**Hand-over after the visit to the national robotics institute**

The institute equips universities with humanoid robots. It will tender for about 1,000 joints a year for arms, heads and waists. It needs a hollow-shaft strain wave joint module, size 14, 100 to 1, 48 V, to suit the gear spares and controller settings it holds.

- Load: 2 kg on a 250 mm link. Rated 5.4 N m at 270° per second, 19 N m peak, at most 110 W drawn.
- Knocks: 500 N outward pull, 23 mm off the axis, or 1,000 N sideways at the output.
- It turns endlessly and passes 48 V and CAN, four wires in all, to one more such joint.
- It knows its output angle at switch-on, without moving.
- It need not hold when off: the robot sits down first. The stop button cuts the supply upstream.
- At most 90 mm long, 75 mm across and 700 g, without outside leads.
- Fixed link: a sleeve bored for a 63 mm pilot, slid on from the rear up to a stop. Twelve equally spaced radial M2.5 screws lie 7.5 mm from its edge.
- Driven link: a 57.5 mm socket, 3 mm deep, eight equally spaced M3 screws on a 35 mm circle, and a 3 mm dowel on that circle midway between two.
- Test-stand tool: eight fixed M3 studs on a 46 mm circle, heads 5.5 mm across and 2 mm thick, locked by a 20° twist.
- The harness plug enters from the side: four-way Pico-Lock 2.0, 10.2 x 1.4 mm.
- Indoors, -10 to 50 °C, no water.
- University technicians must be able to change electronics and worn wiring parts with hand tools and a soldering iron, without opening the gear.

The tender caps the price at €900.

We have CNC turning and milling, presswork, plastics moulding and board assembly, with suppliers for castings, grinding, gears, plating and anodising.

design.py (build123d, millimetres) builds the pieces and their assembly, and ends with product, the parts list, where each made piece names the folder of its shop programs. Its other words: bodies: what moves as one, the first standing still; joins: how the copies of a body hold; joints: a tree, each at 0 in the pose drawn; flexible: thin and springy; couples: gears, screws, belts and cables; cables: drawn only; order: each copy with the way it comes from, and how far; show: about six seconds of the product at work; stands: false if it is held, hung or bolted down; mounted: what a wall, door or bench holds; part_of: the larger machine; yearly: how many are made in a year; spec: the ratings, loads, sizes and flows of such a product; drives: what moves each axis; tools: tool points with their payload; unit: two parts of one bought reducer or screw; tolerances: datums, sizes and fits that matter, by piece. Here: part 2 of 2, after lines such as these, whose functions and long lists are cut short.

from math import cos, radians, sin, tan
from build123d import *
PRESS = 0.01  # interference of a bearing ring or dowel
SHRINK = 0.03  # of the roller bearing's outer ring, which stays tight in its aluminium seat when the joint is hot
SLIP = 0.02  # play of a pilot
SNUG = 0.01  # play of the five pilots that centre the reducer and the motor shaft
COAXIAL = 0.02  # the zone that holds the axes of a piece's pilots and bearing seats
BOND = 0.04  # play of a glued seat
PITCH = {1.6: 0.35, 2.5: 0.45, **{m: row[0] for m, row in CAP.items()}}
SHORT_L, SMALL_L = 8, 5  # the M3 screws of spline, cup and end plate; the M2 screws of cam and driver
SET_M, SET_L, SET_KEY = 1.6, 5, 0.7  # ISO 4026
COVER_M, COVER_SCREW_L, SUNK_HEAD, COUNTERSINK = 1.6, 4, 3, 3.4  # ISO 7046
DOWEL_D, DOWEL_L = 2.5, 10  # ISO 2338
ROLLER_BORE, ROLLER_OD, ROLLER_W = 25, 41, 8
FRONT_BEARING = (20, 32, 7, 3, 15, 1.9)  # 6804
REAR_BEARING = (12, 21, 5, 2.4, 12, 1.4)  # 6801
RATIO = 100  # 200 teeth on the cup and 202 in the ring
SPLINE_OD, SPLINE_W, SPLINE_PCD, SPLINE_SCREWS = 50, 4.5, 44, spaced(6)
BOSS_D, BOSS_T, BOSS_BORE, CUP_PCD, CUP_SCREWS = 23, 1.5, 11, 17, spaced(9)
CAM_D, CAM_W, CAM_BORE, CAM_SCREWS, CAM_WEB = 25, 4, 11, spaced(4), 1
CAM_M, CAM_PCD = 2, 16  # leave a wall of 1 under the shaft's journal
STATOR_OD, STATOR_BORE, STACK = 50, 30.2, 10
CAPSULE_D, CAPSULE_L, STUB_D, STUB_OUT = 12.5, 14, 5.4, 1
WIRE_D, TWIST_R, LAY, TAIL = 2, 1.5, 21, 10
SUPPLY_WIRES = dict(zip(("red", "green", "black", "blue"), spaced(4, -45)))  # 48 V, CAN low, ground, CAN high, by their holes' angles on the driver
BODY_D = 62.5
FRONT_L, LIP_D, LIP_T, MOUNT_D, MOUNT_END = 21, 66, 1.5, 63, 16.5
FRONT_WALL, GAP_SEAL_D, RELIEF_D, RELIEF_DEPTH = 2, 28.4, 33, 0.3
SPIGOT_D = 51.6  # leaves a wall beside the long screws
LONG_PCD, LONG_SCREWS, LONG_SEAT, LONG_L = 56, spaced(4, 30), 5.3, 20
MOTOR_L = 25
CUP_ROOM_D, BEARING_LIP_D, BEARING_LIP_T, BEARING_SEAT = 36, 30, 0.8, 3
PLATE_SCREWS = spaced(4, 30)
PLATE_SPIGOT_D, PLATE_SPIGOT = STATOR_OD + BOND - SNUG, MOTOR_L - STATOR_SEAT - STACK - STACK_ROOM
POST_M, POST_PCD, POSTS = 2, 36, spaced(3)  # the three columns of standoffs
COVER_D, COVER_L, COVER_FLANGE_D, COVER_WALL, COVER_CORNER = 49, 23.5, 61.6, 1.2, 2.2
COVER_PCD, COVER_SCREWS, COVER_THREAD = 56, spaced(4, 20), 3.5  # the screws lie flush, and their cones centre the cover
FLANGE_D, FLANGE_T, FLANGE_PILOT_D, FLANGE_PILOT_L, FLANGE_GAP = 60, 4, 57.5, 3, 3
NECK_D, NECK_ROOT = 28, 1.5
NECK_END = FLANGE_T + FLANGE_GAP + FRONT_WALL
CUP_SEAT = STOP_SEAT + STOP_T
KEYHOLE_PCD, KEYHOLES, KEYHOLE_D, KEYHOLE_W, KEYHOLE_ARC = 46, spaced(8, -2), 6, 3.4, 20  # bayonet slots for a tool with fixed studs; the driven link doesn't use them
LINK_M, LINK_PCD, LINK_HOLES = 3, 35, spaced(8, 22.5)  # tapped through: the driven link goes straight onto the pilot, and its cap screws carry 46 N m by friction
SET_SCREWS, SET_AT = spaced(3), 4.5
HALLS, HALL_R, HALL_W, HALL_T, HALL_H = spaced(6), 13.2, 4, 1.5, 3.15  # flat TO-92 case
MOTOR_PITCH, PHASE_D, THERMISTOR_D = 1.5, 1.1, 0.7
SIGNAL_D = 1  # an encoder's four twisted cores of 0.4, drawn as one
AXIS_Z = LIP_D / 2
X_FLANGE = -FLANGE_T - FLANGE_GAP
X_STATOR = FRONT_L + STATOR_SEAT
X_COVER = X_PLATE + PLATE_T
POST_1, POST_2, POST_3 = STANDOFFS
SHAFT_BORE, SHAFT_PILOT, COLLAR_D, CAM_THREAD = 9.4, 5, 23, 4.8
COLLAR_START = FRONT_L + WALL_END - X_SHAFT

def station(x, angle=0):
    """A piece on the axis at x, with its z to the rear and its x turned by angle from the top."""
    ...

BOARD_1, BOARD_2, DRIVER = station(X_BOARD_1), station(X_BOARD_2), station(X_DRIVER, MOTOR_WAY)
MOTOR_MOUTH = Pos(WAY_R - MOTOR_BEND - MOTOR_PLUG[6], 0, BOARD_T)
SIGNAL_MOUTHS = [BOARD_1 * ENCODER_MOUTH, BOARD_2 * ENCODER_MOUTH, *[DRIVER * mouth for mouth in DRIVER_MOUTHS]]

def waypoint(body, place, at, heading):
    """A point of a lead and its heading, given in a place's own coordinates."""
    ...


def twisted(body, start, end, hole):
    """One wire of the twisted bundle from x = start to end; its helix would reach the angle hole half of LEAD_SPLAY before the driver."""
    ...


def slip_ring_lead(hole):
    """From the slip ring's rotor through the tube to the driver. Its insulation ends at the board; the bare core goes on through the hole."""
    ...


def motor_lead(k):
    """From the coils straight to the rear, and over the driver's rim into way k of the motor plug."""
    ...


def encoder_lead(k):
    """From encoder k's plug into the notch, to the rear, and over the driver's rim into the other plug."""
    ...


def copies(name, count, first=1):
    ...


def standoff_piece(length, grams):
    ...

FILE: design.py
def encoder_steps(k, standoffs, hub, set_screws):
    """Encoder k: its board with sensors, shield and lead, the standoffs that clamp it, then the hub with the magnet ring."""
    return [
        {"group": f"encoder board {k}", "steps": [
            {"put": [f"Encoder board-{k}"]},
            {"put": copies("Hall sensor", len(HALLS), 1 + (k - 1) * len(HALLS)), "from": FRONT, "travel": 5},
            {"put": [f"Encoder shield-{k}"], "from": FRONT, "travel": 8},
            {"put": [f"Signal socket-{k}"], "from": REAR, "travel": 5},
            {"put": [f"Signal plug-{k}"], "from": mouth_way(SIGNAL_MOUTHS[k - 1]), "travel": 4}]},
        {"put": [f"@encoder board {k}"], "from": REAR, "travel": 25},
        {"put": copies(standoffs, len(POSTS)), "from": REAR, "travel": 15},  # their studs centre the board within 0.1
        {"group": f"encoder hub {k}", "steps": [
            {"put": [hub]},
            {"put": [f"Magnet ring-{k}"], "from": FRONT, "travel": 5},
            *[{"put": [screw], "from": mouth_way(station(0, angle)), "travel": 10} for screw, angle in zip(set_screws, SET_SCREWS)]]},
        {"put": [f"@encoder hub {k}"], "from": REAR, "travel": 20},  # slides onto its shoulder with its screws backed off; each is then turned to the board's slot and tightened
    ]


def seats(face, *rounds):
    """A turned piece's tolerances. face: (diameter, z) on the face that seats. Each round seat is (diameter, z, band), and all run true to one axis."""
    return {"datums": [[d / 2, 0, z] for d, z, *_ in (face, rounds[0])],
            "features": [{"at": [d / 2, 0, z], "size": band, "position": COAXIAL} for d, z, band in rounds]}


def mouth_way(place):
    return waypoint("housing", place, (0, 0, 0), (1, 0, 0))[2]


FRONT, REAR = [-1, 0, 0], [1, 0, 0]
ON_AXIS = [FRONT_WALL + ROLLER_W / 2, 0, AXIS_Z]
X_STUB = X_FLANGE + CAPSULE_L + STUB_OUT
MOTOR_WIRES = [("yellow", PHASE_D), ("red", PHASE_D), ("black", PHASE_D), ("white", THERMISTOR_D), ("white", THERMISTOR_D)]

# The bearings' rubber seals are not drawn
ROLLER_BEARING = {"bought": "crossed roller bearing 25 x 41 x 8, sealed, radial clearance 0.015 to 0.025, 3.83 kN static", "material": "bearing steel"}
BEARING_6804 = {"bought": "deep groove ball bearing 6804-2RZ, 20 x 32 x 7", "material": "bearing steel"}
BEARING_6801 = {"bought": "deep groove ball bearing 6801-2RZ, 12 x 21 x 5", "material": "bearing steel"}
REDUCER = {"bought": f"strain wave reducer, short cup component set 14, {RATIO} to 1, 5.4 N m, peak 19 N m"}
MOTOR = {"bought": "frameless torque motor 50 x 10, bore 15, 48 V 0.28 N m 3.5 A 4500 rpm, with thermistor"}
SLIP_RING = {"bought": "capsule slip ring 12.5 x 14, 4 circuits, 60 V 3 A, with leads"}
RING_STEEL, BALL_STEEL = "#8496aa steel", "bright steel"

product = {
    "name": "Hollow-shaft strain wave robot joint module",
    "yearly": 1000,
    "part_of": "humanoid robot",
    "stands": False,
    "mounted": ["Front housing-1"],
    "pieces": {
        "Front housing": {"folder": "front_housing", "material": "aluminium 6061-T6", "finish": "anodised aluminium"},
        "Motor housing": {"folder": "motor_housing", "material": "aluminium 7075-T6", "finish": "#242424 anodised aluminium"},
        "End plate": {"folder": "end_plate", "material": "aluminium 6061-T6", "finish": "anodised aluminium"},
        "Rear cover": {"folder": "rear_cover", "material": "aluminium 6061-T6", "finish": "anodised aluminium"},
        "Output flange": {"folder": "output_flange", "material": "aluminium 7075-T6", "finish": "#e8ac00 anodised aluminium"},
        "Bearing stop": {"folder": "bearing_stop", "material": "steel C45", "finish": "bright steel"},
        "Motor shaft": {"folder": "motor_shaft", "material": "aluminium 7075-T6", "finish": "#14945a anodised aluminium"},
        "Motor encoder hub": {"folder": "motor_encoder_hub", "material": "aluminium 6061-T6", "finish": "#e03c38 anodised aluminium"},
        "Output encoder hub": {"folder": "output_encoder_hub", "material": "aluminium 6061-T6", "finish": "#e03c38 anodised aluminium"},
        "Encoder shield": {"folder": "encoder_shield", "material": "steel DC01", "finish": "tin"},
        "Encoder board": {"folder": "encoder_board", "material": "FR4", "finish": "#23609b plastic"},
        "Driver board": {"folder": "driver_board", "material": "FR4", "finish": "#12702c plastic"},
        "Roller bearing outer ring": {**ROLLER_BEARING, "finish": RING_STEEL, "grams": 24},
        "Roller bearing inner ring": {**ROLLER_BEARING, "finish": RING_STEEL, "grams": 16},
        "Crossed rollers": {**ROLLER_BEARING, "finish": BALL_STEEL, "grams": 4.7},
        "Front bearing outer ring": {**BEARING_6804, "finish": RING_STEEL, "grams": 10},
        "Front bearing inner ring": {**BEARING_6804, "finish": RING_STEEL, "grams": 7},
        "Front bearing balls": {**BEARING_6804, "finish": BALL_STEEL, "grams": 1.8},
        "Rear bearing outer ring": {**BEARING_6801, "finish": RING_STEEL, "grams": 3.3},
        "Rear bearing inner ring": {**BEARING_6801, "finish": RING_STEEL, "grams": 2.3},
        "Rear bearing balls": {**BEARING_6801, "finish": BALL_STEEL, "grams": 0.7},
        "Wave washer": {"bought": "wave spring washer for bearing 6801, 20.6 x 17.6 x 0.25, 20 N", "material": "spring steel", "finish": "bright steel", "grams": 0.18, "flexible": True},
        "Circular spline": {**REDUCER, "material": "ductile iron", "finish": "#b9b9dc steel", "grams": 31},
        "Flexspline": {**REDUCER, "material": "alloy steel", "finish": "#aabf2e steel", "grams": 8},
        "Wave generator cam": {**REDUCER, "material": "alloy steel", "finish": "bright steel", "grams": 10},
        "Wave generator bearing": {**REDUCER, "material": "bearing steel", "finish": "bright steel", "grams": 8},
        "Stator core": {**MOTOR, "material": "laminated silicon steel", "finish": "#c2a858 paint", "grams": 55},
        "Stator winding": {**MOTOR, "material": "copper", "finish": "copper", "grams": 27},
        "Rotor yoke": {**MOTOR, "material": "steel", "finish": "nickel", "grams": 24},
        "Rotor magnets": {**MOTOR, "material": "neodymium", "finish": "black paint", "grams": 15},
        "Magnet ring": {"bought": "two-track encoder ring 24 x 19 x 3, 32 poles 2 wide in front and 2 poles 1 wide behind, bonded neodymium 0.55 T", "material": "bonded neodymium", "finish": "dark grey paint", "grams": 3},
        "Hall sensor": {"bought": "linear Hall sensor DRV5055A4, flat TO-92, 176 mT, 3.3 V 2 mA", "material": "epoxy", "finish": "dark grey plastic", "grams": 0.1},
        "Slip ring body": {**SLIP_RING, "material": "aluminium", "finish": "aluminium", "grams": 4},
        "Slip ring rotor": {**SLIP_RING, "material": "epoxy with gold rings", "finish": "grey plastic", "grams": 0.8},
        "Supply socket": {"bought": "board socket Pico-Lock 2.0, 4 ways, keyed and latching, 150 V 5 A", "material": "PA66", "finish": "black plastic", "grams": 0.3},
        "Lead sleeve": {"bought": "insulating sleeve 7 x 0.3, 7 long, silicone on glass braid", "material": "silicone", "finish": "white rubber", "grams": 0.07},
        "Motor socket": {"bought": "board socket Pico-Lock 1.5, 5 ways, keyed, 150 V 3.5 A", "material": "PA66", "finish": "black plastic", "grams": 0.2},
        "Motor plug": {"bought": "cable plug Pico-Lock 1.5, 5 ways, keyed, 150 V 3.5 A", "material": "PA66", "finish": "black plastic", "grams": 0.15},
        "Signal socket": {"bought": "board socket JST SUR, 4 ways, keyed, 30 V 0.5 A", "material": "PA66", "finish": "black plastic", "grams": 0.04},
        "Signal plug": {"bought": "cable plug JST SUR, 4 ways, keyed, 30 V 0.5 A", "material": "PA66", "finish": "white plastic", "grams": 0.03},
        "Front standoff": standoff_piece(POST_1, 0.25),
        "Middle standoff": standoff_piece(POST_2, 0.4),
        "Rear standoff": standoff_piece(POST_3, 0.3),
        # All screws and standoffs go in with medium thread locker, which is not listed as a join
        "Housing screw": {"bought": f"ISO4762 M3x{LONG_L}"},
        "Spline screw": {"bought": f"ISO4762 M3x{SHORT_L}"},
        "Cup screw": {"bought": f"ISO4762 M3x{SHORT_L}"},
        "Plate screw": {"bought": f"ISO4762 M3x{SHORT_L}"},
        "Cam screw": {"bought": f"ISO4762 M{CAM_M}x{SMALL_L}"},
        "Board screw": {"bought": f"ISO4762 M2x{SMALL_L}"},
        "Cover screw": {"bought": f"countersunk cross-recessed screw ISO 7046 M{COVER_M} x {COVER_SCREW_L}", "material": "stainless steel A2", "finish": "bright steel", "grams": 0.07,
                        "threads": [{"male": True, "d": COVER_M, "pitch": PITCH[COVER_M], "from": [0, 0, (COVER_M - COUNTERSINK) / 2], "to": [0, 0, -COVER_SCREW_L]}]},
        "Set screw": {"bought": f"ISO4026 M{SET_M}x{SET_L}"},
        "Dowel": {"bought": f"ISO2338 {DOWEL_D}x{DOWEL_L}"},
    },
    # The slip ring's rotor is held still by its four leads, which are soldered into the driver
    "bodies": {
        "housing": ["Front housing-1"],
        "output": ["Output flange-1", "Bearing stop-1", "Roller bearing inner ring-1", "Crossed rollers-1", "Flexspline-1", *copies("Cup screw", len(CUP_SCREWS)),
                   "Output encoder hub-1", "Magnet ring-2", *copies("Set screw", 3, 4), "Slip ring body-1"],
        "rotor": ["Motor shaft-1", "Rotor yoke-1", "Rotor magnets-1", "Front bearing inner ring-1", "Front bearing balls-1", "Rear bearing inner ring-1", "Rear bearing balls-1",
                  "Wave generator cam-1", "Wave generator bearing-1", *copies("Cam screw", len(CAM_SCREWS)), "Motor encoder hub-1", "Magnet ring-1", *copies("Set screw", 3)],
    },
    "joins": [
        # The roller bearing's seats are bonded shrink fits: the outer part is warmed by 60 K and is pushed on wet with retaining compound.
        # Its outer ring is wetted on the rear land and its seat at the bottom, so that the oil groove passes no compound.
        # At 5 MPa for good the bonds hold 3.1 kN outside and 2.9 kN inside; 500 N of pull with 11.5 N m of tilt asks 1.6 and 2.3.
        *[["Roller bearing outer ring-1", "Front housing-1", how] for how in ("press", "glue")],
        *[["Roller bearing inner ring-1", "Output flange-1", how] for how in ("press", "glue")],
        # The 6804, which locates the motor shaft, takes the same compound
        ["Front bearing outer ring-1", "Motor housing-1", "press"],
        ["Front bearing inner ring-1", "Motor shaft-1", "press"],
        ["Rear bearing inner ring-1", "Motor shaft-1", "press"],
        *[[dowel, "Motor housing-1", "press"] for dowel in copies("Dowel", 2)],
        ["Bearing stop-1", "Output flange-1", "glue"],
        ["Flexspline-1", "Bearing stop-1", "glue"],
        ["Stator core-1", "Motor housing-1", "glue"],  # cures cold, as the 6804 is in already
        ["Rotor yoke-1", "Motor shaft-1", "glue"],
        ["Magnet ring-1", "Motor encoder hub-1", "glue"],
        ["Magnet ring-2", "Output encoder hub-1", "glue"],
        ["Slip ring body-1", "Output flange-1", "glue"],  # low strength: the capsule is pushed out through the tube to change it
        ["Lead sleeve-1", "End plate-1", "glue"],
        *[[sensor, f"Encoder board-{1 + k // len(HALLS)}", "solder"] for k, sensor in enumerate(copies("Hall sensor", 2 * len(HALLS)))],
        *[[f"{part}-{k}", f"Encoder board-{k}", "solder"] for part in ("Encoder shield", "Signal socket") for k in (1, 2)],
        *[[part, "Driver board-1", "solder"] for part in ("Signal socket-3", "Signal socket-4", "Motor socket-1", "Supply socket-1")],
        # The plugs go in and out by hand, against sprung contacts and a lock
        *[[f"Signal plug-{k}", f"Signal socket-{k}", "press"] for k in range(1, 5)],
        ["Motor plug-1", "Motor socket-1", "press"],
    ],
    # The cam has no coupling, so pilots and bearing seats are held to grade 6.
    "tolerances": {
        "Front housing": seats((BODY_D - 2, FRONT_L), (ROLLER_OD - SHRINK, FRONT_WALL + 1, "JS6"), (SPIGOT_D, FRONT_L - 1, "JS6")),
        "Motor housing": seats((BODY_D - 2, 0), (FRONT_BEARING[1] - PRESS, BEARING_SEAT + 1, "H6"), (SPIGOT_D - SNUG, -1, "h6"),
                               (SPLINE_OD + SNUG, 0, "JS6"), (STATOR_OD + BOND, MOTOR_L - 1, "JS6")),
        "End plate": seats((BODY_D - 2, 0), (PLATE_SPIGOT_D, -1, "h6"), (REAR_BEARING[1] + SLIP, 1, "JS6")),
        "Motor shaft": seats((COLLAR_D - 2, COLLAR_START), (FRONT_BEARING[0] + PRESS, 1, "h6"), (CAM_BORE - SNUG, -1, "js6")),
        "Output flange": seats((NECK_D - 2, NECK_END), (ROLLER_BORE + PRESS, NECK_END + 1, "js6"), (BOSS_BORE - SNUG, CUP_SEAT + 1, "js6")),
    },
    "joints": [
        {"name": "output", "type": "hinge", "on": "housing", "moves": "output", "at": ON_AXIS, "axis": REAR},
        {"name": "rotor", "type": "hinge", "on": "housing", "moves": "rotor", "at": [X_STATOR + STACK / 2, 0, AXIS_Z], "axis": REAR},
    ],
    "couples": [{"follows": "rotor", "drive": "output", "ratio": -RATIO, "between": ["Wave generator bearing-1", "Flexspline-1"], "unit": True}],
    # 0.28 N m x 100 x 68% gives the reducer's peak, up to 180 degrees a second, where the driver holds the supply to 2.3 A. At the rated torque 4500 rpm gives 270.
    "drives": [{"joint": "output", "by": ["Stator core-1", "Rotor magnets-1"], "rated": 5.4, "peak": 19, "speed": 270, "brake": False}],
    "tools": [{"on": "Output flange-1", "at": [X_FLANGE, 0, AXIS_Z], "payload_kg": 2}],  # carried on a link of 250, where it asks 4.9 N m; the link belongs to the robot
    #         48 V onward, 2.3 A peak, from J1 by a fuse of its own to J5, and through the slip ring (red, black) to the next joint.
    #         12 V, 0.12 A, from the driver's 100 V converter, for the gate drivers and the second converter.
    #         5 V, 0.16 A, from that, for a linear regulator on each board.
    #         3.3 V, from these: 110 mA for processor, CAN transceiver and current amplifiers, and 25 mA on each encoder.
    # Motor:  three half bridges, 3.5 A peak and measured to 8 A, through J2 and the yellow, red and black leads; the thermistor on the white pair.
    #         Braking current goes back to the robot's battery. With the supply open, the driver brakes within its 3.5 A and spends the energy in the winding.
    #         At 54 V a comparator opens all six transistors, and the winding's current lifts the rail by 4 V more; the phases are never shorted.
    # Encoders: 5 V, ground and a serial pair, from J3 (motor) and J4 (output) to each encoder board's J1.
    # Bus:    CAN from J1 to the transceiver, and on by J5 through the slip ring (blue, green). There is no brake. The robot's stop button cuts the 48 V, and with it the gate drive.
    # The front leads go on through the driven link to the next joint's plug, and are drawn cut off
    "cables": [
        *[{"d": WIRE_D, "finish": f"{colour} plastic", "through": slip_ring_lead(hole)} for colour, hole in SUPPLY_WIRES.items()],
        *[{"d": WIRE_D, "finish": f"{colour} plastic", "through": twisted("output", X_FLANGE, X_FLANGE - TAIL, hole)} for colour, hole in SUPPLY_WIRES.items()],
        *[{"d": d, "finish": f"{colour} plastic", "through": motor_lead(k)} for k, (colour, d) in enumerate(MOTOR_WIRES)],
        *[{"d": SIGNAL_D, "finish": "grey plastic", "through": encoder_lead(k)} for k in range(2)],
    ],
    "order": [
        {"put": ["Motor housing-1"]},
        {"put": ["Dowel-1"], "from": FRONT, "travel": 10},
        {"put": ["Dowel-2"], "from": REAR, "travel": 10},
        {"put": ["Front bearing outer ring-1", "Front bearing balls-1", "Front bearing inner ring-1"], "from": REAR, "travel": 25},
        {"put": ["Stator core-1", "Stator winding-1"], "from": REAR, "travel": 20},
        {"group": "rotor", "steps": [
            {"put": ["Motor shaft-1"]},
            {"put": ["Rotor yoke-1", "Rotor magnets-1"], "from": REAR, "travel": 30},
            {"put": ["Rear bearing inner ring-1", "Rear bearing balls-1", "Rear bearing outer ring-1"], "from": REAR, "travel": 18}]},
        {"put": ["@rotor"], "from": REAR, "travel": 35},
        {"group": "end plate", "steps": [
            {"put": ["End plate-1"]},
            {"put": ["Lead sleeve-1"], "from": REAR, "travel": 8},
            {"put": ["Wave washer-1"], "from": FRONT, "travel": 10}]},
        {"put": ["@end plate"], "from": REAR, "travel": 20},  # the motor's leads and plug are threaded through the sleeve here; the plug is listed where it is pushed in
        {"put": copies("Plate screw", len(PLATE_SCREWS)), "from": REAR, "travel": 15},
        {"put": ["Circular spline-1"], "from": FRONT, "travel": 10},
        {"put": copies("Spline screw", len(SPLINE_SCREWS)), "from": FRONT, "travel": 12},
        {"put": ["Wave generator cam-1", "Wave generator bearing-1"], "from": FRONT, "travel": 12},
        {"put": copies("Cam screw", len(CAM_SCREWS)), "from": FRONT, "travel": 12},
        {"group": "output end", "steps": [
            {"put": ["Front housing-1"]},
            {"put": ["Roller bearing outer ring-1", "Crossed rollers-1", "Roller bearing inner ring-1"], "from": REAR, "travel": 20},
            {"put": copies("Housing screw", len(LONG_SCREWS)), "from": FRONT, "travel": 25},  # loose in their holes; they go in and out by the flange's notches as well
            {"put": ["Output flange-1"], "from": FRONT, "travel": 70},
            {"put": ["Bearing stop-1"], "from": REAR, "travel": 60},
            {"put": ["Flexspline-1"], "from": REAR, "travel": 60},
            {"put": copies("Cup screw", len(CUP_SCREWS)), "from": REAR, "travel": 65}]},
        # The notches stand over the housing screws, which ride back in their holes. Tube and dowel guide, and the motor shaft is turned slowly while the cup slides into mesh.
        # An even drag over one turn of the shaft proves a centred mesh; only then are the screws tightened.
        {"put": ["@output end"], "from": FRONT, "travel": 55},
        {"put": copies("Front standoff", len(POSTS)), "from": REAR, "travel": 20},
        *encoder_steps(1, "Middle standoff", "Motor encoder hub-1", copies("Set screw", 3)),
        *encoder_steps(2, "Rear standoff", "Output encoder hub-1", copies("Set screw", 3, 4)),
        {"put": ["Slip ring body-1", "Slip ring rotor-1"], "from": FRONT, "travel": 20},  # its rear leads are stripped and tinned from the driver's plane on, and stand 30 beyond it
        {"group": "driver", "steps": [
            {"put": ["Driver board-1"]},
            {"put": ["Supply socket-1", "Motor socket-1", "Signal socket-3", "Signal socket-4"], "from": REAR, "travel": 5}]},
        {"put": ["@driver"], "from": REAR, "travel": 10},  # threaded onto the four bare ends in the open, it slides down them
        {"put": copies("Board screw", len(POSTS)), "from": REAR, "travel": 10},  # the leads are then drawn straight, soldered on the rear face and clipped
        {"put": ["Motor plug-1"], "from": mouth_way(DRIVER * MOTOR_MOUTH), "travel": 5},
        *[{"put": [f"Signal plug-{k}"], "from": mouth_way(SIGNAL_MOUTHS[k - 1]), "travel": 4} for k in (3, 4)],
        {"put": ["Rear cover-1"], "from": REAR, "travel": 26},
        {"put": copies("Cover screw", len(COVER_SCREWS)), "from": REAR, "travel": 28},
    ],
    "show": [{"move": {"output": 90}, "seconds": 1}, {"move": {"output": -90}, "seconds": 1.5}, {"move": {"output": 450}, "seconds": 3, "steady": True}, {"move": {"output": 360}, "seconds": 1}],
    "spec": {
        "size": [X_COVER + COVER_L - X_FLANGE, LIP_D, LIP_D],
        "grams": 640,
        "mates": [["Output flange-1", f"PCD {LINK_PCD}"]],
        "volts": 48,
        "watts": 110,
        "celsius": [-10, 50],
        "loads": [{"joint": "output", "newton_metres": 19},
                  {"on": "Output flange-1", "newtons": 500, "way": FRONT, "at": [X_FLANGE, 0, AXIS_Z + KEYHOLE_PCD / 2]},
                  {"on": "Output flange-1", "newtons": 1000, "way": [0, 0, -1], "at": [X_FLANGE + FLANGE_PILOT_L / 2, 0, AXIS_Z + FLANGE_PILOT_D / 2]}],
    },
}
